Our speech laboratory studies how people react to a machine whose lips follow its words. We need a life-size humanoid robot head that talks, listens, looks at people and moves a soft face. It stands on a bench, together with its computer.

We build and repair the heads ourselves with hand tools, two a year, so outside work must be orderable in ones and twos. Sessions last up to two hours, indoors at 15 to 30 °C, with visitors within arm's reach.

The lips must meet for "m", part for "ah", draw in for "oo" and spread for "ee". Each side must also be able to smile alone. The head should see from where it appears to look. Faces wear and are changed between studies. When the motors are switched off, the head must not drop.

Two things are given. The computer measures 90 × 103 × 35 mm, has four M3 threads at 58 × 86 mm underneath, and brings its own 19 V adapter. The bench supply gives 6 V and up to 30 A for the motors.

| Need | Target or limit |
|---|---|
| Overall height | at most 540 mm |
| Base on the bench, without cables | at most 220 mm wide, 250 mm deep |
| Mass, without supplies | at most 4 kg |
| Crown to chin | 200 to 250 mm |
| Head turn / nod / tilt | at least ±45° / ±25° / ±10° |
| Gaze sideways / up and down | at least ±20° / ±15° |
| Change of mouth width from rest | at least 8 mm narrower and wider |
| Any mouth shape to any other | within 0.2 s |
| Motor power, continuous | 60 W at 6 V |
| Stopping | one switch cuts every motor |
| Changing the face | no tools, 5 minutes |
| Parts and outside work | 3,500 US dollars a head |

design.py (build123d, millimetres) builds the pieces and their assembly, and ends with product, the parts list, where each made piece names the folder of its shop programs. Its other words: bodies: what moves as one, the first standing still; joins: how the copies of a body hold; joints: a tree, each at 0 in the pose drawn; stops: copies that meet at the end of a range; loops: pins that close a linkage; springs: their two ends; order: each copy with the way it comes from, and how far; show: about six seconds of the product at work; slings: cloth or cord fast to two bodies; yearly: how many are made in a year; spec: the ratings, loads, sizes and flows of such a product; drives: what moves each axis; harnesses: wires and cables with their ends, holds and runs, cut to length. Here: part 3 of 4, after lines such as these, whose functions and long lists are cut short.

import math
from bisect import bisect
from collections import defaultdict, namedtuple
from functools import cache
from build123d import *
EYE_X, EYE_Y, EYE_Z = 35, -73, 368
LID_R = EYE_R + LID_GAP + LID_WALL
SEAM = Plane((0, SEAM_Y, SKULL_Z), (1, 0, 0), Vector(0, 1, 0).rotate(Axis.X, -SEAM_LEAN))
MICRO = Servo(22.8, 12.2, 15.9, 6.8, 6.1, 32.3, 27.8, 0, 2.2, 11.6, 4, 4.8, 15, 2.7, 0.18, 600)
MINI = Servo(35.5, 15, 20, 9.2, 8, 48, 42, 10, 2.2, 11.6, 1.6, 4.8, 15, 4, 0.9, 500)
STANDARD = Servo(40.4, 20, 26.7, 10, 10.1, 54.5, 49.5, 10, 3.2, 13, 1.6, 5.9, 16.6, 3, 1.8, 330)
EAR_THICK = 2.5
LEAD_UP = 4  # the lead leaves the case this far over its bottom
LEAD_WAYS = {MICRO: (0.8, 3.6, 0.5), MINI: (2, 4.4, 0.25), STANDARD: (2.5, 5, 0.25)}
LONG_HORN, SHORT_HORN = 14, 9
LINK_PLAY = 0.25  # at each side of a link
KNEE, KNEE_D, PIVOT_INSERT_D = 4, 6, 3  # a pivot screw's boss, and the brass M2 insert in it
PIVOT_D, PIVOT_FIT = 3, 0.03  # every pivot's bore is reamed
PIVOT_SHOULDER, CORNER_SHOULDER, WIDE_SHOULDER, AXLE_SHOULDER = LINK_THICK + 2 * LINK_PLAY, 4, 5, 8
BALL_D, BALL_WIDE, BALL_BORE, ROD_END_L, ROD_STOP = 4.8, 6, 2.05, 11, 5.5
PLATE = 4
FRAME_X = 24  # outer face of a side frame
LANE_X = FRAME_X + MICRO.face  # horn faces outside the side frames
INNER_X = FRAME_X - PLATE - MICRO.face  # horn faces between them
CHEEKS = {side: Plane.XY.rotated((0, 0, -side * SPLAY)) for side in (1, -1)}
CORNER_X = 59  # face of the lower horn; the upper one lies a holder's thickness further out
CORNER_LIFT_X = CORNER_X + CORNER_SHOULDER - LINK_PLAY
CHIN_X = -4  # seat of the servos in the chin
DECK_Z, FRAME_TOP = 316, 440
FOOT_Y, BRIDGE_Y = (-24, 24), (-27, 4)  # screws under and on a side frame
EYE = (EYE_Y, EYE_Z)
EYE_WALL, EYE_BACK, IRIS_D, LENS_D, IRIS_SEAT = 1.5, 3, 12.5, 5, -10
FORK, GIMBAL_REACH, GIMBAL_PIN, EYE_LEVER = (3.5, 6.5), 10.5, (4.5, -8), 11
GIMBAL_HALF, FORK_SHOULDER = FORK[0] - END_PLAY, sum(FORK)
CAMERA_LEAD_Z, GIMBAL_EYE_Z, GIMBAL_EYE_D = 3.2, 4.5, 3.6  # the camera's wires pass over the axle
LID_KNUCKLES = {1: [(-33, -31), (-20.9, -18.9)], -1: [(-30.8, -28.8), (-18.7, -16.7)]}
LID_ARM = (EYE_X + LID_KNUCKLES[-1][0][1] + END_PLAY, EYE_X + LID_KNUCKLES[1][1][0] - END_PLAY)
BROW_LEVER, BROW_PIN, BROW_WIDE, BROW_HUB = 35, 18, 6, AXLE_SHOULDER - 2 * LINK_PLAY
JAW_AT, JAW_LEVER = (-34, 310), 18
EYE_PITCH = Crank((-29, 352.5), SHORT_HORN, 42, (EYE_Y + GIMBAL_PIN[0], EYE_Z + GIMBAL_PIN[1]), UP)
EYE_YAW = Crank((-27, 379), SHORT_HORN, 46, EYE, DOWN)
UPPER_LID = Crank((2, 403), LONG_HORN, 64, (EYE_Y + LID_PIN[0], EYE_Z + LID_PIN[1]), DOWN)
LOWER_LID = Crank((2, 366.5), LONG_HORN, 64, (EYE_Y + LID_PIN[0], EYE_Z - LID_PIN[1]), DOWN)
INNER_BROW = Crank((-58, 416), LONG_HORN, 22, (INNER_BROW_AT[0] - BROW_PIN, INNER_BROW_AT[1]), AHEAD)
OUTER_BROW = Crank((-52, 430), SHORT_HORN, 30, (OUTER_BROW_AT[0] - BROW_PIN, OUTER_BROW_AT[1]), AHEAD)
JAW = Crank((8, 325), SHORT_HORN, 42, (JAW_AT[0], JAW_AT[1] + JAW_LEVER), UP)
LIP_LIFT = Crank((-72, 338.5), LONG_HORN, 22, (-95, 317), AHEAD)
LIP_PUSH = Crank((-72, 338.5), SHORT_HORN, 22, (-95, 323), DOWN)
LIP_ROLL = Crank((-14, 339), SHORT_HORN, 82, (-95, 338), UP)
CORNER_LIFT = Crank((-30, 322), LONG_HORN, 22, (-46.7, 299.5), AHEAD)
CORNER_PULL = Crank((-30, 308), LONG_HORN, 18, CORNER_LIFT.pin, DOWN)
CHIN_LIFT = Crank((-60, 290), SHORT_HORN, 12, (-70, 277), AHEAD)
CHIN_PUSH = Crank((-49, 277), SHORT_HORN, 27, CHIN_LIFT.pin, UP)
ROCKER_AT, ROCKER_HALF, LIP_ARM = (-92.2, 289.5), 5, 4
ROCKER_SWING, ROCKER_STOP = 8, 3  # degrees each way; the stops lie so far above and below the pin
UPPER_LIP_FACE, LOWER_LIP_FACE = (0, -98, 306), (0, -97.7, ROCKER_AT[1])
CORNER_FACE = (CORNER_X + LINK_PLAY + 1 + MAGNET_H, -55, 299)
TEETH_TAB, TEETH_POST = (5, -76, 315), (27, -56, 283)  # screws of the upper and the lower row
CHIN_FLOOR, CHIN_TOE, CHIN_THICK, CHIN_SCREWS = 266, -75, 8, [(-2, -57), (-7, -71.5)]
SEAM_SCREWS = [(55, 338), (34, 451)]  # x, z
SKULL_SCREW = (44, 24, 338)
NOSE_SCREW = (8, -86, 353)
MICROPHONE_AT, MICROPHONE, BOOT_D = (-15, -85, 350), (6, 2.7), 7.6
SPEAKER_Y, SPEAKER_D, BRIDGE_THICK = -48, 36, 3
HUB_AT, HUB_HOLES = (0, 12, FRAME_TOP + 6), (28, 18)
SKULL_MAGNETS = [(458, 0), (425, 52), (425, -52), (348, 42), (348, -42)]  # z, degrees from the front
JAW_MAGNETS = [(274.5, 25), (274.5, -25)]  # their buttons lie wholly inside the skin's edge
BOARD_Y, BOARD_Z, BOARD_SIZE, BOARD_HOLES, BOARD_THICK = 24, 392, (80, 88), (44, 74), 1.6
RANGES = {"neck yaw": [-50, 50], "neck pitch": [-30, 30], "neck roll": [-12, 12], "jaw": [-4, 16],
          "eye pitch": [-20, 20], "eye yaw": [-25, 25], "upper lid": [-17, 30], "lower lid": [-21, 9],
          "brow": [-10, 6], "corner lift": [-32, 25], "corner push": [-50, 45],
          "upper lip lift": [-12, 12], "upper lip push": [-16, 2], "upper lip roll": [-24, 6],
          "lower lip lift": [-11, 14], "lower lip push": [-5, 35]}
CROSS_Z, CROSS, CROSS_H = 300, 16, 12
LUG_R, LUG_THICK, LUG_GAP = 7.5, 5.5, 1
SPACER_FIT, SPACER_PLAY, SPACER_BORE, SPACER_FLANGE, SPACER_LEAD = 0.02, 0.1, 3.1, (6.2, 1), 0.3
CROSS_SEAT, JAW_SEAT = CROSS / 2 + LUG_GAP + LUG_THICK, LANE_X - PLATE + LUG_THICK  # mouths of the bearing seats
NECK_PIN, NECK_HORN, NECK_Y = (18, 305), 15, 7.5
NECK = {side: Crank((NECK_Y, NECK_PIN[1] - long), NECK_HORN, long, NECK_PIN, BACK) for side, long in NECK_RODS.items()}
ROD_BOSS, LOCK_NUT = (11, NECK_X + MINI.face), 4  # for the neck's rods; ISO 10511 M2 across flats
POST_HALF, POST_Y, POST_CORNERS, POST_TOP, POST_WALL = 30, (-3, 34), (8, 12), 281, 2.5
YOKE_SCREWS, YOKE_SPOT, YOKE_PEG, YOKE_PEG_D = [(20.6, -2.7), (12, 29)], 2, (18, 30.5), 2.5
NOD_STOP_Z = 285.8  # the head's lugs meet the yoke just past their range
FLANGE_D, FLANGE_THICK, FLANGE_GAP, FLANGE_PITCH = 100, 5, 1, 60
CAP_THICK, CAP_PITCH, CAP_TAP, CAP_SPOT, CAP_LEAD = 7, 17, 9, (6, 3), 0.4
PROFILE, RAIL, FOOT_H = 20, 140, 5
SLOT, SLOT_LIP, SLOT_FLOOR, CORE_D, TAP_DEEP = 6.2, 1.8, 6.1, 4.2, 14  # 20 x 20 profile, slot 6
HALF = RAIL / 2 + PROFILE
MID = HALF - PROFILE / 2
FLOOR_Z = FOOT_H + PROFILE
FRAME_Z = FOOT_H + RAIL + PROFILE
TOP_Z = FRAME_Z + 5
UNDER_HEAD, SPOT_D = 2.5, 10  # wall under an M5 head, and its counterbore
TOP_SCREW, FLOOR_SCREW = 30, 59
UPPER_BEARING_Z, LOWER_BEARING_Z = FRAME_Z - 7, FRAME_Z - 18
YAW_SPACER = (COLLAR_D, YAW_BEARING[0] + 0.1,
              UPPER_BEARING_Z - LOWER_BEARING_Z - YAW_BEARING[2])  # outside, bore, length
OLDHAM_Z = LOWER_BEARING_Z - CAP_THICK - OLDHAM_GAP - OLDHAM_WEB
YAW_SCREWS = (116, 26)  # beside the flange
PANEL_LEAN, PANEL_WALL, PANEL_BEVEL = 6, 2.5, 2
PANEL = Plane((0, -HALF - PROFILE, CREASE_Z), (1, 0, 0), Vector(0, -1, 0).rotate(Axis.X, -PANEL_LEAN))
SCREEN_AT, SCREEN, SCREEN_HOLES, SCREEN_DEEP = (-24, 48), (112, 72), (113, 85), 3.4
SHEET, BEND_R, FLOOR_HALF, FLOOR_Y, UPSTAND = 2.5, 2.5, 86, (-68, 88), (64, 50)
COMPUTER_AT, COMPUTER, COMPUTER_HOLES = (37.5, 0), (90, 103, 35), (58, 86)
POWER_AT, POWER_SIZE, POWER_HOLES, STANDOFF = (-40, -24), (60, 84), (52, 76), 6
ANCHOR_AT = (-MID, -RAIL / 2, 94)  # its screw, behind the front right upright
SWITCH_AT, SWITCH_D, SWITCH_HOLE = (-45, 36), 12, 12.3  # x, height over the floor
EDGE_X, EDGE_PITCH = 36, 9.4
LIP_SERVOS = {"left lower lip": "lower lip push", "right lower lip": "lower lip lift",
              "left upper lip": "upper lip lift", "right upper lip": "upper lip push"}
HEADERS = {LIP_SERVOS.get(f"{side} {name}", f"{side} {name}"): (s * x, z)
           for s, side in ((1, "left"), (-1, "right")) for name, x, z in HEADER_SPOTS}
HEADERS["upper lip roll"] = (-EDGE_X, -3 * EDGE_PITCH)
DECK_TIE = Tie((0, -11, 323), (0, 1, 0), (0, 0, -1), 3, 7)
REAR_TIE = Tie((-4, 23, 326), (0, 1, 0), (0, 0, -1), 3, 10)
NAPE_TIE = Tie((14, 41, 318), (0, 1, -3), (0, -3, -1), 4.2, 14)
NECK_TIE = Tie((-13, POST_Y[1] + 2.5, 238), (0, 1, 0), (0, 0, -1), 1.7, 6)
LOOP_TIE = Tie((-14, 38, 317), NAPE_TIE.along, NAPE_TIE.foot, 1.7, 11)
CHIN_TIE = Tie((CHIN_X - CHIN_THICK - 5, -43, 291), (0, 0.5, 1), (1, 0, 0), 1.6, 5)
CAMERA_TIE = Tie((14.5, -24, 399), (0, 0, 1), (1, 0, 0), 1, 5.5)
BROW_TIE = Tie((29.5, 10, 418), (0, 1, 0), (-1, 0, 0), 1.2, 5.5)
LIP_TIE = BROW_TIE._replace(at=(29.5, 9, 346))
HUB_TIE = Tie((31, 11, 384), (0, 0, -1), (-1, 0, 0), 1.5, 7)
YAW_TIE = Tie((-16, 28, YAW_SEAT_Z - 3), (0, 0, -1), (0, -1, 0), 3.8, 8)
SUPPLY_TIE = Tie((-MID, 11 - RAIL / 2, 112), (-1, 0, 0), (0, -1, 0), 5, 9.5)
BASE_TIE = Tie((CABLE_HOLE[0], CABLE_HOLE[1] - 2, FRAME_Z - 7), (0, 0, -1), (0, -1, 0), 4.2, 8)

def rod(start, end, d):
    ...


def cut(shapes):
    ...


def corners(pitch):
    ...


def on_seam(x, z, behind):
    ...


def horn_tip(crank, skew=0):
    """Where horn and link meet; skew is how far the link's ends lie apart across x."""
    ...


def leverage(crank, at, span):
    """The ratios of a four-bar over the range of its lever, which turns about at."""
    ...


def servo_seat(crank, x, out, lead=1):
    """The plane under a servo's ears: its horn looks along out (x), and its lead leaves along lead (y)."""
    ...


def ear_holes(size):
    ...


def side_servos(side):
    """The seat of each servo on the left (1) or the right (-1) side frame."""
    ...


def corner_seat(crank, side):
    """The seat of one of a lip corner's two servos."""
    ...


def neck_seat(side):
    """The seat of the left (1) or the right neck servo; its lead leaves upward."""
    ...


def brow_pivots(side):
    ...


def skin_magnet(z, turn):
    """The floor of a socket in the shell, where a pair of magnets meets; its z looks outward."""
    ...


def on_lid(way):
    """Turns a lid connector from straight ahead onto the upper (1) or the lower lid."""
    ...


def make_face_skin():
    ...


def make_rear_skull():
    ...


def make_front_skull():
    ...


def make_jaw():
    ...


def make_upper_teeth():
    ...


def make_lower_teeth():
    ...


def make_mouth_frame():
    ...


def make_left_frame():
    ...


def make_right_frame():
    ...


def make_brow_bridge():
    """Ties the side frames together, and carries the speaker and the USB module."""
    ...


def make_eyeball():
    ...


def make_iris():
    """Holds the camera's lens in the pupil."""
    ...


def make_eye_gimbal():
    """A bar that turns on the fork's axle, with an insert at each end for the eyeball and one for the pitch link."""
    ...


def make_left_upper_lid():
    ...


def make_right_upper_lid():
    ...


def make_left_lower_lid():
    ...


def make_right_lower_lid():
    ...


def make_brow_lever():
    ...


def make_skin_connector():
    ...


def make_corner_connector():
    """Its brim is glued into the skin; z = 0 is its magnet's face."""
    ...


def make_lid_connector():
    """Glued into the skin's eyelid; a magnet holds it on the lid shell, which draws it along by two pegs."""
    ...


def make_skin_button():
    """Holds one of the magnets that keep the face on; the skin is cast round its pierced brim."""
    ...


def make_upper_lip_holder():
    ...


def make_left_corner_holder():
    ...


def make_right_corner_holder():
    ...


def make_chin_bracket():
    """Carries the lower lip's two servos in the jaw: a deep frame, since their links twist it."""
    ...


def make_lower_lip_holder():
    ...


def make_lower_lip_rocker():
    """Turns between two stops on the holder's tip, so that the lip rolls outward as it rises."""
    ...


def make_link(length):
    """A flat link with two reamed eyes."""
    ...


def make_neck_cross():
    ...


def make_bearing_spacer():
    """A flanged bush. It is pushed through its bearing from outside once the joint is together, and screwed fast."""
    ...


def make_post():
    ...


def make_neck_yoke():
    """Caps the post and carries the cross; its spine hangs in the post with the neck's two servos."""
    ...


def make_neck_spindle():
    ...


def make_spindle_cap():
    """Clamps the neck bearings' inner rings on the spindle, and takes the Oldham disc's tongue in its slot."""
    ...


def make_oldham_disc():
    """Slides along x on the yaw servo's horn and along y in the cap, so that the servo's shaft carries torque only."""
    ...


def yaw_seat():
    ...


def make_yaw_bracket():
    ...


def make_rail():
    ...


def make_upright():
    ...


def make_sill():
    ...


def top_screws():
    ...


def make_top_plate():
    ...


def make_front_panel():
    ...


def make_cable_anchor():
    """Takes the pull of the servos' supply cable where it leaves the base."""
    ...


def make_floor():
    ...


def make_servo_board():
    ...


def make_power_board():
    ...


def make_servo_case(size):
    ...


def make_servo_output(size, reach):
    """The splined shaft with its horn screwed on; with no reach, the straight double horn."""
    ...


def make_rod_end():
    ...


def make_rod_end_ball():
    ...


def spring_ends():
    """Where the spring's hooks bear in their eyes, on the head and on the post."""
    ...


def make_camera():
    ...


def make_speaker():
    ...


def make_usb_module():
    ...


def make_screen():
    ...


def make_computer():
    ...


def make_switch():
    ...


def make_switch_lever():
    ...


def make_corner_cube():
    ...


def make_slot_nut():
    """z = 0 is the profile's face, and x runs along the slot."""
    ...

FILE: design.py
def make_hexagon(flats, high, thread, stud=0):
    """A nut; with a stud below, a standoff."""
    with BuildPart() as nut:
        with BuildSketch():
            RegularPolygon(flats / 2, 6, major_radius=False)
        extrude(amount=high)
        cut(rod((0, 0, 0.8 if stud else 0), (0, 0, high), thread))
        if stud:
            add(rod((0, 0, 0), (0, 0, -stud), thread))
    return nut.part


def make_round(d, length, bore=0):
    """A pin, rod, magnet, insert, foot, capsule, spacer or bearing ring, from z = 0 to length."""
    with BuildPart() as piece:
        add(rod((0, 0, 0), (0, 0, length), d))
        if bore:
            Hole(bore / 2)
    return piece.part


def make_screw(d, length, head_d, head_h, key=0, dome=0.2, shoulder=0):
    """The head bears on z = 0, or stands on a shoulder; with no key size, it has a cross recess."""
    top = shoulder + head_h
    with BuildPart() as screw:
        add([rod((0, 0, -length), (0, 0, top), d), rod((0, 0, shoulder), (0, 0, top), head_d)])
        fillet(screw.edges().sort_by(Axis.Z)[-1], dome)
        chamfer(screw.edges().sort_by(Axis.Z)[0], 0.12 * d)
        if shoulder:
            add(rod((0, 0, 0), (0, 0, shoulder), PIVOT_D - PIVOT_FIT))
        with BuildSketch(Plane.XY.offset(top)):
            if key:
                RegularPolygon(key / 2, 6, major_radius=False)
            else:
                Rectangle(d, d / 4)
                Rectangle(d / 4, d)
        extrude(amount=-0.6 * head_h, mode=Mode.SUBTRACT)
    return screw.part


def make_pivot_screw(shoulder):
    return make_screw(2, KNEE, 4.5, 1.5, 1.5, shoulder=shoulder)


def make_horn_screw(shoulder):
    return make_screw(2, 2.5, 4.5, 1.5, 1.5, shoulder=shoulder)


# ---------------------------------------------------------------- where each copy goes, and in which order
PLACES, BODIES = defaultdict(list), defaultdict(list, base=[])
JOINS, JOINTS, LOOPS, DRIVES, SLINGS, SPRINGS = [], [], [], [], [], []
LEADS = {}  # axis: its servo, where the lead leaves it, which way, and the way across the lead
X, Y, Z, HOME = Vector(1, 0, 0), Vector(0, 1, 0), Vector(0, 0, 1), Plane.XY
SERVO_NAMES = {MICRO: "Micro servo", MINI: "Neck servo", STANDARD: "Yaw servo"}
SIDES = {1: "Left", -1: "Right"}
LOCKED = ", thread lock"  # on the screws of joints


def copy(piece, plane, body):
    PLACES[piece].append(Location(plane))
    BODIES[body].append(f"{piece}-{len(PLACES[piece])}")
    return BODIES[body][-1]


def put(steps, piece, plane, body, way=None, travel=30, join=None, **how):
    """Places a copy, and adds the step that brings it from way; join is (other copy, kind)."""
    name = copy(piece, plane, body)
    steps.append({"put": [name], **({"from": way, "travel": travel} if way else {}), **how})
    if join:
        JOINS.append([name, *join])
    return name


def put_group(steps, name, members, **how):
    steps += [{"group": name, "steps": members}, {"put": ["@" + name], **how}]


def screw(steps, piece, at, out, body, travel=14):
    return put(steps, piece, Plane(at, z_dir=out), body, out, travel)


def insert(steps, into, at, out, body="head"):
    put(steps, "Insert", Plane(at, z_dir=out), body, out, 8, (into, "press"))


def pivot_insert(steps, into, x, at, out, body):
    put(steps, "Pivot insert", Plane((x, *at), z_dir=X * out), body, X * out, 6, (into, "press"))


def short_insert(steps, into, at, out, body):
    put(steps, "Short insert", Plane(at, z_dir=out), body, out, 6, (into, "press"))


def with_inserts(piece, plane, body, mouths):
    """A moving piece, and the steps that give it its inserts: each by x, (y, z) and the way that it looks."""
    members = []
    name = put(members, piece, plane, body)
    for mouth in mouths:
        pivot_insert(members, name, *mouth, body)
    return name, members


def put_lever(steps, piece, plane, body, mouths, way):
    name, members = with_inserts(piece, plane, body, mouths)
    put_group(steps, body + " with inserts", members, path=[way * 30])
    return name


def magnet(steps, into, face, out, body):
    return put(steps, "Magnet", Plane(face, z_dir=-out), body, out, 4, (into, "glue"))


def driven_magnet(steps, into, face, body):
    return body, magnet(steps, into, face, -Y, body), "Skin connector", Plane(face)


def shell_magnet(steps, into, spot, body):
    plane = skin_magnet(*spot)
    return body, magnet(steps, into, plane.origin, plane.z_dir, body), "Skin button", plane


def hinge(name, on, moves, at, axis=X, **more):
    JOINTS.append({"name": name, "type": "hinge", "on": on, "moves": moves, "at": at, "axis": axis, **more})


def drive(joint, servo_pair, ratios=(1,), size=MICRO, servos=1):
    """Torque and speed hold at the worst place of the range; a third of the stall torque is lasting."""
    peak = servos * size.torque * min(ratios)
    DRIVES.append({"joint": joint, "by": servo_pair, "rated": round(peak / 3, 3), "peak": round(peak, 2),
                   "speed": round(size.speed / max(ratios))})


def servo(steps, name, on, plane, horn, toward, size=MICRO, body=None, **more):
    """A servo with its ear screws. Unless body takes it, the horn is a body on a hinge of its own."""
    output = {LONG_HORN: "Long horn", SHORT_HORN: "Short horn"}[horn] if size is MICRO else SERVO_NAMES[size] + " horn"
    pair = [copy(SERVO_NAMES[size], plane, on),
            copy(output, Plane(plane.origin, toward, plane.z_dir), body or name + " crank")]
    aside = [plane.x_dir * (0.1 - LEAD_WAYS[size][2])] if size is MICRO else []  # its lead passes the notch so
    steps.append({"put": pair, "path": [*aside, plane.z_dir * 45]})
    for hole in ear_holes(size):
        screw(steps, "Screw 2.9x9.5" if size is STANDARD else "Screw 2x6.5",
              plane.from_local_coords((*hole, EAR_THICK)), plane.z_dir, on)
    if size is MICRO and toward.get_angle(plane.x_dir) < 30:
        steps[-1] = {"put": steps[-1]["put"],
                     "path": [plane.z_dir * 7.5, plane.y_dir * math.copysign(8, -plane.y_dir.Z), plane.z_dir * 20]}
    if not body:
        hinge(name if more else name + " crank", on, name + " crank", plane.from_local_coords((0, 0, size.up + 1)),
              **more)
    LEADS[name] = (pair[0], plane.from_local_coords((size.near, 0, LEAD_UP - size.down)), plane.x_dir, plane.y_dir)
    return pair


def crank_servo(steps, name, on, crank, plane, size=MICRO, skew=0, frame=HOME, **more):
    tip, axis = (frame.from_local_coords((0, *p)) for p in (horn_tip(crank, skew), crank.axis))
    return servo(steps, name, on, plane, crank.horn, tip - axis, size, **more)


def pivot(steps, x, at, out, body):
    screw(steps, "Pivot screw" + LOCKED, (x, *at), X * out, body, 8)


def short_pivot(steps, at, out, body, shoulder=PIVOT_SHOULDER):
    """A shoulder screw with the short thread that a horn takes."""
    screw(steps, f"Horn screw {shoulder}{LOCKED}", at, out, body, shoulder + 5)


def link(steps, name, crank, face, out, moved, frame=HOME):
    """A link on a horn whose face lies at x = face; its other eye closes the loop on the body moved."""
    tip, pin = (frame.from_local_coords((face, *p)) for p in (horn_tip(crank), crank.pin))
    way = frame.x_dir * out
    put(steps, f"Link {crank.link}", Plane(tip + way * LINK_PLAY, pin - tip, way), name + " link", way, 20)
    short_pivot(steps, tip, way, name + " crank")
    hinge(name + " link", name + " crank", name + " link", tip + way * PIVOT_SHOULDER / 2, frame.x_dir)
    LOOPS.append({"between": [name + " link", moved], "at": pin + way * PIVOT_SHOULDER / 2, "axis": frame.x_dir})


def ball_rod(steps, name, crank, face, out, end, end_axis, moved, path, screws):
    """A rod from a horn to the point end on the body moved; its two nylon ends grip its right-hand thread."""
    x = face + out * BALL_WIDE / 2
    start = Vector(x, *horn_tip(crank, end.X - x))
    along, members = (end - start).normalized(), []
    put(members, f"Rod {crank.link - 2 * ROD_STOP:.0f}", Plane(end - along * ROD_STOP, z_dir=along), name + " rod")
    if crank == NECK[-1]:
        put(members, "Rod sleeve", Plane(start + along * ROD_END_L, z_dir=along), name + " rod", along, 75)
    ends = ((start, along, X * out, name + " crank"), (end, -along, end_axis, moved))
    for at, way, axis, body in ends:
        eye = copy("Rod end", Plane(at, way, axis - way * axis.dot(way)), name + " rod")
        members.append({"put": [eye, copy("Rod end ball", Plane(at, z_dir=axis), body)], "from": -way, "travel": 10})
    put_group(steps, name + " rod", members, path=path)
    for (at, _, axis, body), piece in zip(ends, screws):
        screw(steps, piece, at + axis * BALL_WIDE / 2, axis, body, 22 if body == "head" else 14)
    JOINTS.append({"name": name + " rod", "type": "ball", "on": name + " crank", "moves": name + " rod", "at": start,
                   "axis": along})
    LOOPS.append({"between": [name + " rod", moved], "type": "ball", "at": end})


def bearing(steps, kind, housing, mouth, out, outer_body, inner_body):
    """A ball bearing that is pressed into a seat which opens toward out."""
    plane = Plane(mouth, z_dir=-out)
    rings = [copy(kind + " outer ring", plane, outer_body), copy(kind + " inner ring", plane, inner_body)]
    steps.append({"put": rings, "from": out, "travel": 20})
    JOINS.append([rings[0], housing, "press"])


def stub_axle(steps, mouth, out, body):
    """The spacer that goes through the bearing in that seat, and its screw; its flange keeps the bearing in."""
    flange = mouth + out * SPACER_PLAY
    put(steps, "Bearing spacer", Plane(flange, z_dir=-out), body, out, 15)
    screw(steps, "Screw M3x14" + LOCKED, flange + out * SPACER_FLANGE[1], out, body, 25)

def build_frame(steps, floor):
    low, high = FOOT_H + PROFILE / 2, FRAME_Z - PROFILE / 2

    def nuts(into, spots, along, out=Z):
        for spot in spots:
            put(into, "Slot nut", Plane(spot, along, out), "base", along * math.copysign(1, along.dot(Vector(spot))),
                85)

    for s in SIDES:
        side = []
        put(side, "Rail", Plane((s * MID, 0, low), X, Y), "base")
        nuts(side, [(s * MID, t * FLOOR_SCREW, FLOOR_Z) for t in (1, -1)], Y)
        for t in (1, -1):
            put(side, "Upright", Plane((s * MID, t * MID, FOOT_H + RAIL / 2)), "base", Y * t)
            if s == t == -1:
                put(side, "Slot nut", Plane(ANCHOR_AT, Z, Y), "base", Z, 60)
                put(side, "Cable anchor", HOME, "base", Y)
                screw(side, "Screw M5x8", Vector(ANCHOR_AT) + Y * UNDER_HEAD, Y, "base")
            put(side, "Corner cube", Plane((s * MID, t * MID, high), X * s if s == t else Y * t, Z), "base", Z)
            screw(side, "Screw M5x12", (s * MID, t * MID, FOOT_H + RAIL + UNDER_HEAD), Z, "base", 35)
        rail = []
        put(rail, "Rail", Plane((s * MID, 0, high), X, Y), "base")
        nuts(rail, [(s * MID, t * TOP_SCREW, FRAME_Z) for t in (1, -1)], Y)
        put_group(side, SIDES[s] + " top rail", rail, path=[Z * 40])
        for t in (1, -1):
            screw(side, "Screw M5x12", (s * MID, t * (RAIL / 2 + UNDER_HEAD), high), Y * t, "base", 35)
        if s < 0:
            put_group(steps, "floor", floor, path=[X * -200])
        put_group(steps, SIDES[s] + " base side", side, **({"path": [X * -40]} if s < 0 else {}))
        for t in (1, -1):
            if s > 0:
                rail = []
                put(rail, "Rail", Plane((0, t * MID, high), Y, X), "base")
                nuts(rail, [(u * TOP_SCREW, t * MID, FRAME_Z) for u in (1, -1)], X)
                nuts(rail, [(0, -HALF, high)] * (t < 0), X, -Y)
                put_group(steps, "back rail" if t > 0 else "front rail", rail, path=[X * -40])
                put(steps, "Sill", Plane((0, t * (MID + PROFILE), low), -Z * t, X), "base", Y * t)
            screw(steps, "Screw M5x12", (s * (RAIL / 2 + UNDER_HEAD), t * MID, high), X * s, "base", 35)
            screw(steps, "Screw M5x45", (s * MID, t * (HALF + PROFILE - SLOT_FLOOR), low), Y * t, "base", 60)
    for p in corners((2 * MID, 2 * (MID + PROFILE))):
        put(steps, "Foot", Plane((*p, FOOT_H)), "base", -Z, 10, ("Sill-1" if p[1] > 0 else "Sill-2", "glue"))


def build_base(steps):
    floor, level = [], FLOOR_Z + SHEET
    put(floor, "Floor", Plane((0, 0, FLOOR_Z)), "base")
    put(floor, "Computer", Plane((*COMPUTER_AT, level)), "base", Z)
    for p in corners(COMPUTER_HOLES):
        screw(floor, "Screw M3x8", Vector(*COMPUTER_AT, FLOOR_Z) + Vector(p), -Z, "base")
    switch = Plane((SWITCH_AT[0], FLOOR_Y[1] - SHEET, FLOOR_Z + SWITCH_AT[1]), X, Y)
    lever = Plane(switch.offset(6).origin, X, Y.rotate(Axis.X, 14))
    pair = [copy("Servo switch", switch, "base"), copy("Servo switch lever", lever, "switch")]
    floor.append({"put": pair, "from": -Y, "travel": 30})
    put(floor, "Switch nut", switch.offset(SHEET), "base", path=[Y * 9, lever.z_dir * 20])
    hinge("switch", "base", "switch", lever.origin, range=[-28, 0], holds_by=pair)
    posts = [Vector(*POWER_AT, level) + Vector(p) for p in corners(POWER_HOLES)]
    for p in posts:
        put(floor, "Standoff", Plane(p), "base", Z)
        screw(floor, "Nut", p - Z * SHEET, -Z, "base")
    put(floor, "Power board", Plane((*POWER_AT, level + STANDOFF)), "base", Z)
    for p in posts:
        screw(floor, "Screw M3x6", p + Z * (STANDOFF + BOARD_THICK), Z, "base")
    build_frame(steps, floor)
    for p in corners((2 * MID, 2 * FLOOR_SCREW)):
        screw(steps, "Screw M5x8", (*p, level), Z, "base")

    top = []
    plate = put(top, "Top plate", HOME, "base")
    bearing(top, "Yaw bearing", plate, (0, 0, FRAME_Z), Z, "base", "post")
    put(top, "Neck spindle", Plane((0, 0, FRAME_Z)), "post", Z)
    put(top, "Yaw spacer", Plane((0, 0, UPPER_BEARING_Z - YAW_SPACER[2])), "post", -Z)
    bearing(top, "Yaw bearing", plate, (0, 0, LOWER_BEARING_Z), -Z, "base", "post")
    put(top, "Spindle cap", Plane((0, 0, LOWER_BEARING_Z - CAP_THICK)), "post", -Z)
    for s in SIDES:
        screw(top, "Screw M3x12" + LOCKED, (s * CAP_PITCH / 2, 0, LOWER_BEARING_Z - CAP_THICK + CAP_SPOT[1]), -Z,
              "post")
    motor = []
    put(motor, "Yaw bracket", HOME, "base")
    drive("neck yaw", servo(motor, "neck yaw", "base", yaw_seat(), 0, X, STANDARD, "post"), size=STANDARD)
    put(motor, "Oldham disc", Plane(Z * OLDHAM_Z), "post", Z)
    put_group(top, "yaw drive", motor, path=[Z * -40])
    for p in corners(YAW_SCREWS):
        screw(top, "Screw 2.9x9.5", (*p, FRAME_Z + UNDER_HEAD), Z, "base")
    put_group(steps, "top", top, path=[Z * 90])
    hinge("neck yaw", "base", "post", (0, 0, UPPER_BEARING_Z), Z, range=RANGES["neck yaw"])
    for p in top_screws():
        screw(steps, "Screw M5x8", (*p, FRAME_Z + UNDER_HEAD), Z, "base")

    front, glass = [], PANEL.shift_origin(PANEL.from_local_coords(SCREEN_AT))
    put(front, "Front panel", HOME, "base")
    put(front, "Screen", glass, "base", -glass.z_dir)
    for p in corners(SCREEN_HOLES):
        screw(front, "Screw 2x6", glass.from_local_coords((*p, -PANEL_WALL - SCREEN_DEEP - BOARD_THICK)), -glass.z_dir,
              "base")
    put_group(steps, "front", front, path=[Z * 4, Y * -50])
    screw(steps, "Screw M5x8", (0, -HALF - UNDER_HEAD, FRAME_Z - PROFILE / 2), -Y, "base")


def build_eye(steps, s, seats, holders):
    side, centre, face = SIDES[s].lower(), Vector(s * EYE_X, *EYE), s * LANE_X
    eye, gimbal = side + " eye", side + " gimbal"
    drive(eye + " pitch", crank_servo(steps, eye + " pitch", "head", EYE_PITCH, seats[EYE_PITCH]),
          leverage(EYE_PITCH, EYE, RANGES["eye pitch"]))
    skew = EYE_X + EYE_LEVER - LANE_X - BALL_WIDE / 2
    drive(eye + " yaw", crank_servo(steps, eye + " yaw", "head", EYE_YAW, seats[EYE_YAW], skew=skew),
          [EYE_LEVER / SHORT_HORN])
    bar, members = with_inserts("Eye gimbal", Plane(centre), gimbal, [(face, EYE_PITCH.pin, s)])
    for way in (Z, -Z):
        short_insert(members, bar, centre + way * GIMBAL_REACH, way, gimbal)
    put_group(steps, gimbal + " with inserts", members, path=[Y * -30])
    # The key reaches this screw through the bore for the lids' axle.
    put(steps, "Gimbal axle screw" + LOCKED, Plane(centre + X * s * FORK[0], z_dir=-X * s), "head",
        path=[X * -s * (FORK_SHOULDER + 2.8), Y * -30])
    hinge(eye + " pitch", "head", gimbal, centre, range=RANGES["eye pitch"])
    link(steps, eye + " pitch", EYE_PITCH, face, s, gimbal)
    pivot(steps, face, EYE_PITCH.pin, s, gimbal)
    ball, lens = [], []
    shell = put(ball, "Eyeball", Plane(centre), eye)
    iris = put(lens, "Iris", Plane(centre), eye, join=(shell, "glue"))
    put(lens, "Camera", Plane(centre), eye, Y, 10, (iris, "glue"))
    put_group(ball, side + " camera", lens, path=[Y * -15])
    put_group(steps, side + " eyeball", ball, path=[Y * -40])
    for way in (Z, -Z):
        short_pivot(steps, centre + way * GIMBAL_REACH, way, gimbal)
    hinge(eye + " yaw", gimbal, eye, centre, Z, range=RANGES["eye yaw"])
    ball_rod(steps, eye + " yaw", EYE_YAW, face, s, centre + X * s * EYE_LEVER, -Z, eye, [Y * 1.2, X * s * 25],
             ("Screw M2x8" + LOCKED, "Screw 2x10"))
    for way, crank, which in ((-1, LOWER_LID, "lower lid"), (1, UPPER_LID, "upper lid")):
        name, span = f"{side} {which}", RANGES[which]
        drive(name, crank_servo(steps, name, "head", crank, seats[crank]), leverage(crank, EYE, span))
        swing = {"turn": {"at": centre, "axis": X, "angle": -60}} if way < 0 else {}
        shell, members = with_inserts(name.capitalize(), Plane(centre), name, [(face, crank.pin, s)])
        plane = Plane(Pos(centre) * on_lid(way))  # the magnet's glue sets before the lid comes near the eye
        holders.append((name, put(members, "Lid magnet", Plane(centre - plane.y_dir * LID_R, z_dir=plane.y_dir), name,
                                  -plane.y_dir, 4, (shell, "glue")), "Lid connector", plane))
        put_group(steps, name + " with magnet", members, path=[(Z * (way > 0) - Y).normalized() * 30], **swing)
        hinge(name, "head", name, (s * sum(LID_ARM) / 2, *EYE), range=span)
        link(steps, name, crank, face, s, name)
        pivot(steps, face, crank.pin, s, name)
    # The lids' axle stands out toward the nose, where pliers can draw it.
    put(steps, "Pin 3x18", Plane(centre + X * s * LID_KNUCKLES[-1][1][1], z_dir=-X * s), "head", -X * s, 20,
        (SIDES[s] + " frame-1", "press"))


def build_side(steps, s, holders):
    """A side frame with all that it carries; holders gathers (body, magnet, its connector, where) for the skin."""
    side, seats = SIDES[s].lower(), side_servos(s)
    frame = put(steps, SIDES[s] + " frame", HOME, "head")
    for at, out in zip(brow_pivots(s), (-s, s)):
        pivot_insert(steps, frame, at.X - out * AXLE_SHOULDER / 2, (at.Y, at.Z), out, "head")
    short_insert(steps, frame, (s * (EYE_X + FORK[1]), *EYE), X * s, "head")
    build_eye(steps, s, seats, holders)  # before the lip's servos, which cover the eyeball's lower screw
    for crank, name in ((LIP_LIFT, "lift"), (LIP_PUSH, "push"), (LIP_ROLL, "roll")):
        if crank in seats:
            held = {"upper lip " + other: 0 for other in ("lift", "push", "roll") if other != name}  # these stand still
            name = "upper lip " + name
            drive(name, crank_servo(steps, name, "head", crank, seats[crank], range=RANGES[name], after=held))
            link(steps, name, crank, s * INNER_X, -s, "upper lip")
    brows = zip(("inner", "outer"), (INNER_BROW, OUTER_BROW), brow_pivots(s), (s * INNER_X, s * LANE_X), (-s, s))
    for which, crank, at, face, out in brows:
        name = f"{side} {which} brow"
        drive(name, crank_servo(steps, name, "head", crank, seats[crank]),
              leverage(crank, (at.Y, at.Z), RANGES["brow"]))
        lever = put_lever(steps, "Brow lever", Plane(at), name, [(face, crank.pin, out)], X * out)
        screw(steps, "Axle screw" + LOCKED, at - X * out * AXLE_SHOULDER / 2, X * out, "head")
        holders.append(driven_magnet(steps, lever, at - Y * BROW_LEVER, name))
        hinge(name, "head", name, at, range=RANGES["brow"])
        link(steps, name, crank, face, out, name)
        pivot(steps, face, crank.pin, out, name)
    drive("jaw", crank_servo(steps, side + " jaw", "head", JAW, seats[JAW]), leverage(JAW, JAW_AT, RANGES["jaw"]))
    link(steps, side + " jaw", JAW, s * LANE_X, s, "jaw")
    if s < 0:
        boot = put(steps, "Microphone boot", Plane(MICROPHONE_AT, X, Y), "head", -Y, 10, (frame, "press"))
        put(steps, "Microphone", Plane(MICROPHONE_AT, X, Y), "head", -Y, 10, (boot, "press"))


def five_bar(steps, body, cranks, faces, shoulder, out, frame=HOME):
    """A lip holder's tail rides on one horn, while a link from the other lifts its knee."""
    (lift, push), way = cranks, frame.x_dir * out
    tail = frame.from_local_coords((faces[1], *horn_tip(push)))
    short_pivot(steps, tail, way, body + " push crank", shoulder)
    hinge(body + " tail", body + " push crank", body, tail + way * shoulder / 2, frame.x_dir)
    link(steps, body + " lift", lift, faces[0], out, body, frame)


def build_corner(steps, s, holders):
    body, cheek, out = SIDES[s].lower() + " corner", CHEEKS[s], CHEEKS[s].x_dir * s
    knee = cheek.from_local_coords((s * CORNER_LIFT_X, *CORNER_LIFT.pin))
    face = cheek.from_local_coords((s * CORNER_FACE[0], *CORNER_FACE[1:]))
    for crank, how in ((CORNER_LIFT, " lift"), (CORNER_PULL, " push")):
        drive(body + how, crank_servo(steps, body + how, "head", crank, corner_seat(crank, s), frame=cheek,
                                      axis=cheek.x_dir, range=RANGES["corner" + how]))
    members = []
    holder = put(members, SIDES[s] + " corner holder", cheek, body)
    short_insert(members, holder, knee, out, body)
    holders.append((body, magnet(members, holder, face, out, body), "Corner connector", Plane(face, z_dir=out)))
    put_group(steps, body + " with inserts", members, path=[out * 30])
    five_bar(steps, body, (CORNER_LIFT, CORNER_PULL), (s * CORNER_LIFT_X, s * CORNER_X), CORNER_SHOULDER, s, cheek)
    short_pivot(steps, knee, out, body)


def build_jaw(steps, holders):
    jaw, lip = put(steps, "Jaw", HOME, "jaw"), []
    for s in SIDES:
        pivot_insert(steps, jaw, s * LANE_X, JAW.pin, s, "jaw")
    holders += [shell_magnet(steps, jaw, spot, "jaw") for spot in JAW_MAGNETS]
    put(lip, "Chin bracket", HOME, "jaw")
    for crank, name in ((CHIN_LIFT, "lower lip lift"), (CHIN_PUSH, "lower lip push")):
        drive(name, crank_servo(lip, name, "jaw", crank, servo_seat(crank, CHIN_X, 1), range=RANGES[name]))
    face = CHIN_X + MICRO.face
    put_lever(lip, "Lower lip holder", HOME, "lower lip", [(face, CHIN_LIFT.pin, 1)], X)
    five_bar(lip, "lower lip", (CHIN_LIFT, CHIN_PUSH), (face, face), WIDE_SHOULDER, 1)
    pivot(lip, face, CHIN_LIFT.pin, 1, "lower lip")
    rocker = put(lip, "Lower lip rocker", Plane((0, *ROCKER_AT)), "lip rocker", -Y)
    put(lip, "Pin 2x10", Plane((-5, *ROCKER_AT), z_dir=X), "lip rocker", X, 14, (rocker, "press"))
    holders.append(driven_magnet(lip, rocker, LOWER_LIP_FACE, "lip rocker"))
    hinge("lower lip roll", "lower lip", "lip rocker", (0, *ROCKER_AT), range=[-ROCKER_SWING, ROCKER_SWING],
          holds_by="load")  # the skin turns it
    put_group(steps, "lower lip drive", lip, path=[Z * 60])
    for p in CHIN_SCREWS:
        screw(steps, "Screw 2x6.5", (*p, CHIN_FLOOR - 2), -Z, "jaw")
    put(steps, "Lower teeth", HOME, "jaw", Z, 50)
    for s in SIDES:
        screw(steps, "Screw 2x6.5", (s * TEETH_POST[0], TEETH_POST[1], TEETH_POST[2] + 2), Z, "jaw")
        bearing(steps, "Bearing", jaw, Vector(s * JAW_SEAT, *JAW_AT), X * s, "jaw", "head")


def build_head(steps, holders):
    frame, centre = put(steps, "Mouth frame", HOME, "head"), Z * CROSS_Z
    for s in SIDES:
        insert(steps, frame, (s * (LANE_X - PLATE - LUG_GAP), *JAW_AT), X * s)
        bearing(steps, "Bearing", frame, centre + Y * s * CROSS_SEAT, Y * s, "head", "cross")
    put(steps, "Neck cross", Plane(centre), "cross", -Z)
    for s in SIDES:
        stub_axle(steps, centre + Y * s * CROSS_SEAT, Y * s, "cross")
    put(steps, "Upper teeth", HOME, "head", -Y)
    for s in SIDES:
        screw(steps, "Screw 2x6.5", (s * TEETH_TAB[0], TEETH_TAB[1] - 2, TEETH_TAB[2]), -Y, "head")
    for s in SIDES:
        build_corner(steps, s, holders)
    for s in SIDES:
        side = []
        build_side(side, s, holders)
        put_group(steps, SIDES[s] + " eye module", side, path=[Z * 60])
        for y in FOOT_Y:
            screw(steps, "Screw 2.9x9.5", (s * (FRAME_X - PLATE / 2), y, DECK_Z - 3), -Z, "head")
    mouths = [(s * (INNER_X - PIVOT_SHOULDER), c.pin, s) for c, s in ((LIP_LIFT, 1), (LIP_PUSH, -1), (LIP_ROLL, -1))]
    holder = put_lever(steps, "Upper lip holder", HOME, "upper lip", mouths, -Y)
    holders.append(driven_magnet(steps, holder, UPPER_LIP_FACE, "upper lip"))
    for mouth in mouths:
        pivot(steps, *mouth, "upper lip")
    first = next(loop for loop in LOOPS if loop["between"][1] == "upper lip")  # the holder hangs on its first link
    LOOPS.remove(first)
    hinge("upper lip holder", *first["between"], first["at"])

    jaw = []
    hinge("jaw", "head", "jaw", (0, *JAW_AT), range=RANGES["jaw"])
    build_jaw(jaw, holders)
    put_group(steps, "jaw module", jaw, path=[Z * -70])
    for s in SIDES:
        stub_axle(steps, Vector(s * JAW_SEAT, *JAW_AT), X * s, "head")
        pivot(steps, s * LANE_X, JAW.pin, s, "jaw")

    bridge = put(steps, "Brow bridge", Plane(Z * FRAME_TOP), "head", Z)
    for x, y in [(s * (FRAME_X - PLATE / 2), y) for s in SIDES for y in BRIDGE_Y]:
        screw(steps, "Screw 2.9x9.5", (x, y, FRAME_TOP + BRIDGE_THICK), Z, "head")
    put(steps, "Speaker", Plane((0, SPEAKER_Y, FRAME_TOP + BRIDGE_THICK - 1)), "head", Z, join=(bridge, "glue"))
    put(steps, "USB module", Plane(HUB_AT), "head", Z)
    for p in corners(HUB_HOLES):
        screw(steps, "Screw 2x6.5", Vector(HUB_AT) + Vector(*p, BOARD_THICK), Z, "head")
    board = Plane((0, BOARD_Y, BOARD_Z), -X, Y)
    put(steps, "Servo board", board, "head", Y)
    for p in corners(BOARD_HOLES):
        screw(steps, "Screw 2.9x9.5", board.from_local_coords((*p, BOARD_THICK)), Y, "head")


def build_neck(steps):
    column, neck, centre = [], [], Z * CROSS_Z
    post = put(column, "Post", HOME, "post")
    spots = [Vector(s * x, y, POST_TOP) for s in SIDES for x, y in YOKE_SCREWS]
    for spot in spots:
        insert(column, post, spot, Z, "post")
    put_group(steps, "post with inserts", column, path=[Z * 30])
    for turn in range(45, 360, 90):  # the rear two lie in the post, and are driven through its open top
        screw(steps, "Screw M3x8",
              Vector(FLANGE_PITCH / 2, 0, TOP_Z + FLANGE_GAP + FLANGE_THICK - 2).rotate(Axis.Z, turn), Z, "post", 112)
    yoke = put(neck, "Neck yoke", HOME, "post")
    hinge("neck pitch", "post", "cross", centre, range=RANGES["neck pitch"])
    hinge("neck roll", "cross", "head", centre, Y, range=RANGES["neck roll"])
    # Both neck servos turn for either axis: together they nod the head, against each other they tilt it.
    ball, upper_screws = ROD_BOSS[1] + BALL_WIDE / 2, {}
    for s, axis, other, lever in ((1, "pitch", "roll", NECK_PIN[0]), (-1, "roll", "pitch", ball)):
        name = SIDES[s].lower() + " neck"
        pair = crank_servo(neck, name, "post", NECK[s], neck_seat(s), MINI)
        nod = [ratio for crank in NECK.values() for ratio in leverage(crank, (0, CROSS_Z), RANGES["neck " + axis])]
        drive("neck " + axis, pair, [ratio * lever / NECK_PIN[0] for ratio in nod], MINI, 2)
        DRIVES[-1]["with"] = "neck " + other
        bearing(neck, "Bearing", yoke, centre + X * s * CROSS_SEAT, X * s, "post", "cross")
        ball_rod(neck, name, NECK[s], s * ROD_BOSS[1], s, Vector(s * ball, *NECK_PIN), X * s, "head", [X * s * 30],
                 ("Screw M2x10" + LOCKED, "Screw M2x16"))
        upper_screws[s] = neck.pop()  # it goes in once the head is on
    put_group(steps, "neck", neck, path=[Z * 110])
    for spot in spots:
        screw(steps, "Screw M3x8", spot + Z * (NOD_STOP_Z - POST_TOP - YOKE_SPOT), Z, "post", 30)
    return upper_screws


def build_robot(steps):
    build_base(steps)
    rod_screws, centre = build_neck(steps), Z * CROSS_Z
    head, holders = [], []
    build_head(head, holders)
    put_group(steps, "head", head, path=[Z * 80])
    for s in SIDES:
        stub_axle(steps, centre + X * s * CROSS_SEAT, X * s, "cross")
        put(steps, "Lock nut", Plane((s * ROD_BOSS[0], *NECK_PIN), Z, -X * s), "head", -X * s, 4)
        steps.append(rod_screws[s])
    top, low = spring_ends()
    spring = put(steps, "Balance spring", Plane(low, X, top - low), "post", Y)  # stretched and hooked into its eyes
    SPRINGS.append({"copy": spring, "from": ["post", low], "to": ["head", top]})

    back = []
    rear = put(back, "Rear skull", HOME, "head")
    seam = [(s * x, z) for s in SIDES for x, z in SEAM_SCREWS]
    for spot in seam:
        insert(back, rear, on_seam(*spot, 0), -SEAM.z_dir)
    for s in SIDES:
        insert(back, rear, (s * SKULL_SCREW[0], *SKULL_SCREW[1:]), -Z)
    put_group(steps, "back of the head", back, path=[Y * 130])
    for s in SIDES:
        screw(steps, "Screw M3x8", Vector(s * SKULL_SCREW[0], *SKULL_SCREW[1:]) - Z * 3, -Z, "head")
    front = put(steps, "Front skull", HOME, "head", -Y, 80)
    for spot in seam:
        screw(steps, "Screw M3x8", on_seam(*spot, -3), -SEAM.z_dir, "head", 40)
    for s in SIDES:
        screw(steps, "Screw 2x6.5", (s * NOSE_SCREW[0], NOSE_SCREW[1] - 2, NOSE_SCREW[2]), -Y, "head", 30)
    holders += [shell_magnet(steps, front, spot, "head") for spot in SKULL_MAGNETS]

    # The buttons are cast into the skin. The connectors, whose places are found by trial, are glued into it on the
    # bench, with a silicone adhesive on primed nylon.
    # The cured face goes on dry: it is stretched over the skull, and each connector is pressed home through it.
    face = [{"put": []}]
    skin = put(face, "Face skin", HOME, "head", in_place="poured")
    for body, mate, piece, plane in holders:
        inward = plane.y_dir if piece in ("Skin connector", "Lid connector") else -plane.z_dir
        if piece == "Skin button":
            connector = copy(piece, plane, body)
            face[0]["put"].append(connector)
            JOINS.append([skin, connector, "overmould"])
        else:
            connector = put(face, piece, plane, body, inward, 15, (skin, "glue"))
        disc, at = ("Eyelid magnet", plane.origin - inward * LID_R) if "lid" in body else ("Magnet", plane.origin)
        JOINS.append([put(face, disc, Plane(at, z_dir=-inward), body, inward, 4, (connector, "glue")), mate, "magnet"])
    put_group(steps, "face", face, path=[Y * -90])
    # The skin stretches between head, jaw, two lips, two lip corners, four lids and four brows
    SLINGS.append([skin, "head", "jaw"])


ORDER = []
build_robot(ORDER)

# ---------------------------------------------------------------- wiring
# +6V: 30 A bench supply > XT60 of the power board > 15 A fuse > MOSFETs that block a reversed supply > servo switch >
#   servo board (25 servos) and yaw servo. The servos draw 8 A at their rated torque and up to 24 A for moments; the
#   wires behind the fuse are AWG14 (16 A), and the supply blows it with twice its rating.
#   The switch cuts all 26 drives. Each servo holds its own bridge and potentiometer, and a resettable fuse on the board
#   guards its lead.
# +19V, 2.4 A: mains adapter > computer.
# +5V, 1.5 A: computer's USB > screen, and USB module > cameras, microphone, speaker.
# +3V3: the servo board's own regulator > both PCA9685, whose pulses set every servo.
# I2C and output enable: computer's pin header > power board > servo board. A high GPIO enables the pulses,
#   through a MOSFET on the power board that pulls OE low.
#   The yaw servo's pulse comes back down that cable. A 0.1 A resettable fuse keeps servo current out of its ground.
HARNESSES = []


def harness(name, after, ends, holds, runs, **conductors):
    """A run names ends and holds in turn, with the free length and the points between them."""
    HARNESSES.append({"name": name, "after": after, "ends": ends, "holds": holds, "runs": runs, **conductors})


def twisted(*run):
    return [{"via": run, "cover": "twisted"}]


def tied(on, tie, s=1):
    return {"tie": on, "at": (s * tie.at[0], *tie.at[1:]), "along": tie.along}


def servo_lead(name, board="Servo board-1", ref=None, size="AWG28", amps=0.8):
    """The two ends and three wires of a servo's own lead, which is cut to length and crimped anew."""
    case, at, out, row = LEADS[name]
    plug = {"board": board, "ref": ref or f"J{list(HEADERS).index(name) + 1}", "keyed": "numbered sleeve"}
    tag = name.upper().replace(" ", "_")
    cores = (("PWM_" + tag, "orange", 0.01), ("V_" + tag, "red", amps), ("GND", "brown", amps))
    wires = [[net, f"{name} plug.{pin}", f"{name}.{pin}", f"{size} silicone {colour}", load]
             for pin, (net, colour, load) in enumerate(cores, 1)]
    return {name: {"on": case, "by": "lead", "at": at, "out": out, "row": row, "pitch": 1.1},
            name + " plug": plug}, wires


def servo_harness(name, after, leads, holds, runs):
    harness(name, after, {k: v for ends, _ in leads for k, v in ends.items()}, holds, runs,
            wires=[wire for _, wires in leads for wire in wires])


def ready_cable(name, kind, d, amps, start, end, *way):
    first, last = name.lower(), name.lower() + " end"
    harness(name, "@front", {first: start, last: end}, {}, [[first, *way, last]],
            cables=[{"kind": kind, "d": d, "from": first, "to": last, "amps": amps}])


def wire_head():
    socket, later = Vector(HUB_AT) + Z * 3.5, {"keyed": "side", "after": "USB module-1"}
    for s, side in ((1, "left"), (-1, "right")):
        frame = SIDES[s] + " frame-1"
        # Each lead runs back between frame and board, and round the board's edge to its socket.
        ways = {"jaw": [70, (13, 24, 331), (24, 43, 342)], "eye pitch": [122, (5, -8, 357), (4.5, 11, 368)],
                "lower lid": [82], "eye yaw": [112, (9, 0, 383), (13, 15, 392)], "upper lid": [72],
                "outer brow": [132, (12, -10, 427), (13, 14, 435)]}
        ways = {f"{side} {name}": way for name, way in ways.items()}
        ways[LIP_SERVOS[side + " upper lip"]] = [110, (36, -82, 338.5), (40, -74, 338.5), (46, -40, 341),
                                                 (44, -14, 343), "cheek", 72]
        if s < 0:
            ways["upper lip roll"] = [82, (34, 5, 341)]
        ways[side + " inner brow"] = [65, "brow", 57]
        for name, way in ways.items():
            z = BOARD_Z + HEADERS[name][1]
            way = way + [(EDGE_X, BOARD_Y - 5, z - 1), (EDGE_X + 9, BOARD_Y + 5, z),
                         (EDGE_X + 6, BOARD_Y + 17, z)] * ("jaw" not in name)
            run = [name, *((s * p[0], *p[1:]) if isinstance(p, tuple) else p for p in way), name + " plug"]
            holds = {hold: tied(frame, tie, s) for hold, tie in (("brow", BROW_TIE), ("cheek", LIP_TIE)) if hold in way}
            servo_harness(name.capitalize() + " lead", "Servo board-1", [servo_lead(name)], holds, [run])
        ends = {"camera": {"on": BODIES[side + " eye"][2], "by": "lead",
                           "at": (s * EYE_X, EYE_Y + IRIS_SEAT + 3.5, EYE_Z + CAMERA_LEAD_Z), "out": Y},
                "hub": {"on": "USB module-1", "by": "JST SH 4", "at": socket + (s * 7.5, -12, 0), "out": -Y, "row": X,
                        "fitted_in_place": True, **later}}  # its housing goes on once the wires are through the gimbal
        runs = twisted("camera", 105, (s * EYE_X, EYE_Y, EYE_Z + GIMBAL_EYE_Z), (s * 34, -54, 370), (s * 22, -38, 368),
                       (s * 6, -30, 372), (s * 5, -25, 386), "temple", 70, (s * 5, -24, 420), (s * 7, -19, 442), "hub")
        harness(SIDES[s] + " camera", f"@{side} eyeball", ends, {"temple": tied(frame, CAMERA_TIE, s)}, runs,
                wires=[[net, f"camera.{pin}", f"hub.{pin}", f"AWG32 flex {colour}", 0.12]
                       for pin, (net, colour) in enumerate((("+5V", "red"), ("D-", "white"), ("D+", "green"),
                                                            ("GND", "black")), 1)])
    dab = {"bridge": {"by": "glue", "on": "Brow bridge-1", "at": (0, -24, FRAME_TOP + 1.5), "along": Z}}
    for name, on, at, out, mouth, way, holds, points in (
        ("microphone", "Microphone-1", Vector(MICROPHONE_AT) + Y * MICROPHONE[1], Y, (0, -12, 0), -Y, dab,
         [130, (-14, -62, 352), (-2, -46, 362), (0, -28, 410), "bridge", 28]),
        ("speaker", "Speaker-1", (-11.5, SPEAKER_Y, FRAME_TOP + BRIDGE_THICK + 2.7), Z, (-18, 0, 0), -X, {},
         [80, (-20, -30, 456), (-30, 0, 452)]),
    ):
        ends = {name: {"on": on, "by": "solder", "at": at, "out": out, "row": Z if out == Y else Y, "pitch": 2},
                "hub": {"on": "USB module-1", "by": "JST SH 2", "at": socket + mouth, "out": way, "row": way.cross(Z),
                        **later}}
        harness(name.capitalize(), on, ends, holds, twisted(name, *points, "hub"),
                wires=[[name.upper() + pole, f"{name}.{pin}", f"hub.{pin}", "AWG30 " + colour, 0.3]
                       for pin, pole, colour in ((1, "+", "red"), (2, "-", "black"))])

    corner = [f"{side} corner {how}" for side in ("left", "right") for how in ("lift", "push")]
    chin, neck = ["lower lip lift", "lower lip push"], ["left neck", "right neck"]
    holds = {"deck": tied("Mouth frame-1", DECK_TIE), "chin": tied("Chin bracket-1", CHIN_TIE),
             "rear": tied("Mouth frame-1", REAR_TIE), "fan": {"at": (-3, 47, 350), "along": Z}}
    runs = [[name, length, "deck"] for name, length in zip(corner, (38, 45) * 2)]
    runs += [[name, length, "chin"] for name, length in zip(chin, (13, 19))]
    runs += [["chin", 55, (-7, -34, 310), "deck"], ["deck", 36, "rear", 38, "fan"]]
    runs += [["fan", length, name + " plug"] for name, length in zip(corner + chin, (50, 45, 50, 45, 38, 45))]
    servo_harness("Mouth leads", "@head", [servo_lead(name) for name in corner + chin], holds, runs)

    # The neck's leads leave the back of the post, and rise to the head in a loop.
    holds = {"fork": {"at": (-12, 24.5, 243), "along": (0, 1, -1)}, "post": tied("Post-1", NECK_TIE),
             "loop": tied("Mouth frame-1", LOOP_TIE)}
    runs = [["left neck", 52, (-13, 14, 277), (-13, 20, 266), "fork"],
            ["right neck", 52, (12, 16, 236), (6, 23, 243), (-5, 23, 248), "fork"],
            ["fork", 14, "post", 112, (-14, 58, 272), "loop"],
            ["loop", 78, (-8, 36, 340), (6, 44, 362), "left neck plug"],
            ["loop", 70, (-15, 36, 340), (-12, 44, 362), "right neck plug"]]
    servo_harness("Neck leads", "@head", [servo_lead(name, size="AWG26", amps=1.8) for name in neck], holds, runs)

def wire_base():
    level = FLOOR_Z + SHEET

    def port(kind, y, z):
        return {"on": "Computer-1", "by": kind, "at": (COMPUTER_AT[0] + COMPUTER[0] / 2, COMPUTER_AT[1] + y, level + z),
                "out": X, "row": Y}

    def screen_port(kind, x):
        at = PANEL.from_local_coords((SCREEN_AT[0] + x, SCREEN_AT[1] + 10, -PANEL_WALL - SCREEN_DEEP - 8))
        return {"on": "Screen-1", "by": kind, "at": at, "out": -PANEL.z_dir, "row": X}

    def board(name, ref):
        return {"board": name + " board-1", "ref": ref}

    def pair(start, end, nets=("+6V", "GND"), colours=("red", "black"), crossed=False, size="AWG14"):
        return [[net, f"{start}.{pin}", f"{end}.{3 - pin if crossed else pin}", f"{size} silicone {colour}", 15]
                for pin, (net, colour) in enumerate(zip(nets, colours), 1)]

    # In the order of pins 3, 5, 7 and 9 of the computer's 40-pin header: SDA, SCL, a GPIO, ground.
    bus = [("SDA", "blue"), ("SCL", "yellow"), ("ENABLE", "white"), ("GND", "black")]
    head_bus = [*bus[:2], ("OE", "white"), ("BUS_RETURN>GND", "black"), ("PWM_NECK_YAW", "orange")]
    ends = {"head power": board("Servo", "J30"), "head bus": board("Servo", "J31"), "base power": board("Power", "J3"),
            "base bus": board("Power", "J5"), "head port": port("USB-A", 22, 20),
            "hub port": {"on": "USB module-1", "by": "JST GH 4", "at": Vector(HUB_AT) + (18, 0, 3.5), "out": X,
                         "row": Y}}
    holds = {"frame": tied("Left frame-1", HUB_TIE), "nape": tied("Mouth frame-1", NAPE_TIE),
             "top": tied("Top plate-1", BASE_TIE), "yaw": tied("Yaw bracket-1", YAW_TIE)}
    runs = [
        ["head power", 28, "nape"],
        ["head bus", 39, "nape"],
        ["hub port", 85, (42, 12, 432), "frame", 85, (30, 13, 356), (24, 30, 340), "nape"],
        ["nape", 207, (14, 66, 272), (14, 66, 215), "top", 70, "yaw"],
        ["yaw", 98, (-26, 45, 70), "base power"],
        ["yaw", 103, (-18, 0, 78), "base bus"],
        ["top", 205, (60, 50, 115), (125, 30, 90), "head port"],
    ]
    harness("Trunk", "@head", ends, holds, runs, wires=pair("head power", "base power", crossed=True),
            cables=[{"kind": "5x0.08 flex cable", "d": 3, "from": "base bus", "to": "head bus",
                     "cores": [[net, str(pin), str(pin), colour, 0.05]
                               for pin, (net, colour) in enumerate(head_bus, 1)]},
                    {"kind": "USB flex cable, black", "d": 2.8, "from": "head port", "to": "hub port", "amps": 0.5}])
    servo_harness("Yaw lead", "@top", [servo_lead("neck yaw", "Power board-1", "J4", "AWG24", 2.3)], {},
                  [["neck yaw", 92, (-8, 24, 82), "neck yaw plug"]])
    pins = {"on": "Computer-1", "by": "Dupont 4",
            "at": (COMPUTER_AT[0] - 22, COMPUTER_AT[1] + COMPUTER[1] / 2 - 5.5, level + 16), "out": Z, "row": X}
    harness("Bus lead", "@top", {"pins": pins, "bus plug": board("Power", "J6")}, {},
            twisted("pins", 140, (0, 15, 82), "bus plug"),
            wires=[[net, f"pins.{pin}", f"bus plug.{pin}", "AWG26 " + colour, 0.05]
                   for pin, (net, colour) in enumerate(bus, 1)])
    tabs = {"on": "Servo switch-1", "by": "spade 6.3",
            "at": (SWITCH_AT[0], FLOOR_Y[1] - SHEET - 27, FLOOR_Z + SWITCH_AT[1]), "out": -Y, "row": -X, "pitch": 18}
    harness("Switch leads", "@floor", {"tabs": tabs, "switch terminal": board("Power", "J2")}, {},
            [["tabs", 37, "switch terminal"]],
            wires=pair("switch terminal", "tabs", ("+6V", "GUARDED"), ("red", "red")))
    supply = {"by": "open", "at": (-HALF - 62, 20, 4), "out": -Y, "row": X, "pitch": 4.6}
    run = {"via": ["inlet", 75, "anchor", 210, (-HALF - 45, -60, 90), (-HALF - 62, -48, 30), "supply"],
           "cover": "braid"}
    harness("Servo supply", "@Right base side", {"inlet": board("Power", "J1"), "supply": supply},
            {"anchor": tied("Cable anchor-1", SUPPLY_TIE)}, [run],
            wires=pair("supply", "inlet", ("GND", "VIN"), ("black", "red"), size="AWG12"))
    adapter = {"by": "open", "at": (HALF + 35, HALF + 20, 3), "out": -Y}
    ready_cable("Computer supply", "2x0.5 DC cable", 3.5, 1, port("barrel", 40, 14), adapter, 100, (HALF + 42, 60, 22))
    ready_cable("Screen video", "DisplayPort to HDMI cable, black", 3.2, 0.05, port("DisplayPort", -40, 14),
                screen_port("HDMI", 27), 215, (HALF + 50, -32, 70), (60, -20, 86))
    ready_cable("Screen supply", "USB cable, black", 3.2, 0.4, port("USB-A", 2, 20), screen_port("micro USB", 5),
                240, (HALF + 42, 10, 70), (60, 1, 86))


wire_head()
wire_base()


def copies(piece, shape):
    return [place * shape for place in PLACES[piece]]


if __name__ == "__main__":
    assembly = Compound(children=[
        *copies("Face skin", make_face_skin()),  # Face skin
        *copies("Rear skull", make_rear_skull()),  # Rear skull
        *copies("Front skull", make_front_skull()),  # Front skull
        *copies("Jaw", make_jaw()),  # Jaw
        *copies("Upper teeth", make_upper_teeth()),  # Upper teeth
        *copies("Lower teeth", make_lower_teeth()),  # Lower teeth
        *copies("Mouth frame", make_mouth_frame()),  # Mouth frame
        *copies("Left frame", make_left_frame()),  # Left frame
        *copies("Right frame", make_right_frame()),  # Right frame
        *copies("Brow bridge", make_brow_bridge()),  # Brow bridge
        *copies("Chin bracket", make_chin_bracket()),  # Chin bracket
        *copies("Eyeball", make_eyeball()),  # Eyeball
        *copies("Iris", make_iris()),  # Iris
        *copies("Eye gimbal", make_eye_gimbal()),  # Eye gimbal
        *copies("Left upper lid", make_left_upper_lid()),  # Left upper lid
        *copies("Right upper lid", make_right_upper_lid()),  # Right upper lid
        *copies("Left lower lid", make_left_lower_lid()),  # Left lower lid
        *copies("Right lower lid", make_right_lower_lid()),  # Right lower lid
        *copies("Brow lever", make_brow_lever()),  # Brow lever
        *copies("Upper lip holder", make_upper_lip_holder()),  # Upper lip holder
        *copies("Lower lip holder", make_lower_lip_holder()),  # Lower lip holder
        *copies("Lower lip rocker", make_lower_lip_rocker()),  # Lower lip rocker
        *copies("Left corner holder", make_left_corner_holder()),  # Left corner holder
        *copies("Right corner holder", make_right_corner_holder()),  # Right corner holder
        *copies("Skin connector", make_skin_connector()),  # Skin connector
        *copies("Corner connector", make_corner_connector()),  # Corner connector
        *copies("Lid connector", make_lid_connector()),  # Lid connector
        *copies("Skin button", make_skin_button()),  # Skin button
        *copies("Link 12", make_link(12)),  # Link 12
        *copies("Link 22", make_link(22)),  # Link 22
        *copies("Link 30", make_link(30)),  # Link 30
        *copies("Link 42", make_link(42)),  # Link 42
        *copies("Link 64", make_link(64)),  # Link 64
        *copies("Link 82", make_link(82)),  # Link 82
        *copies("Neck cross", make_neck_cross()),  # Neck cross
        *copies("Bearing spacer", make_bearing_spacer()),  # Bearing spacer
        *copies("Post", make_post()),  # Post
        *copies("Neck yoke", make_neck_yoke()),  # Neck yoke
        *copies("Neck spindle", make_neck_spindle()),  # Neck spindle
        *copies("Spindle cap", make_spindle_cap()),  # Spindle cap
        *copies("Oldham disc", make_oldham_disc()),  # Oldham disc
        *copies("Yaw bracket", make_yaw_bracket()),  # Yaw bracket
        *copies("Cable anchor", make_cable_anchor()),  # Cable anchor
        *copies("Top plate", make_top_plate()),  # Top plate
        *copies("Front panel", make_front_panel()),  # Front panel
        *copies("Rail", make_rail()),  # Rail
        *copies("Upright", make_upright()),  # Upright
        *copies("Sill", make_sill()),  # Sill
        *copies("Floor", make_floor()),  # Floor
        *copies("Servo board", make_servo_board()),  # Servo board
        *copies("Power board", make_power_board()),  # Power board
        *copies("Camera", make_camera()),  # Camera
        *copies("Speaker", make_speaker()),  # Speaker
        *copies("USB module", make_usb_module()),  # USB module
        *copies("Screen", make_screen()),  # Screen
        *copies("Computer", make_computer()),  # Computer
        *copies("Rod end", make_rod_end()),  # Rod end
        *copies("Rod end ball", make_rod_end_ball()),  # Rod end ball
        *copies("Corner cube", make_corner_cube()),  # Corner cube
        *copies("Slot nut", make_slot_nut()),  # Slot nut
        *copies("Micro servo", make_servo_case(MICRO)),  # Micro servo
        *copies("Long horn", make_servo_output(MICRO, LONG_HORN)),  # Long horn
        *copies("Short horn", make_servo_output(MICRO, SHORT_HORN)),  # Short horn
        *copies("Neck servo", make_servo_case(MINI)),  # Neck servo
        *copies("Neck servo horn", make_servo_output(MINI, NECK_HORN)),  # Neck servo horn
        *copies("Yaw servo", make_servo_case(STANDARD)),  # Yaw servo
        *copies("Yaw servo horn", make_servo_output(STANDARD, 0)),  # Yaw servo horn
        *copies("Servo switch", make_switch()),  # Servo switch
        *copies("Servo switch lever", make_switch_lever()),  # Servo switch lever
        *copies("Switch nut", make_hexagon(15, 2.5, SWITCH_D)),  # Switch nut
        *copies("Standoff", make_hexagon(5.5, STANDOFF, 3, 5)),  # Standoff
        *copies("Microphone", make_round(*MICROPHONE)),  # Microphone
        *copies("Microphone boot", make_round(BOOT_D, MICROPHONE[1], MICROPHONE[0])),  # Microphone boot
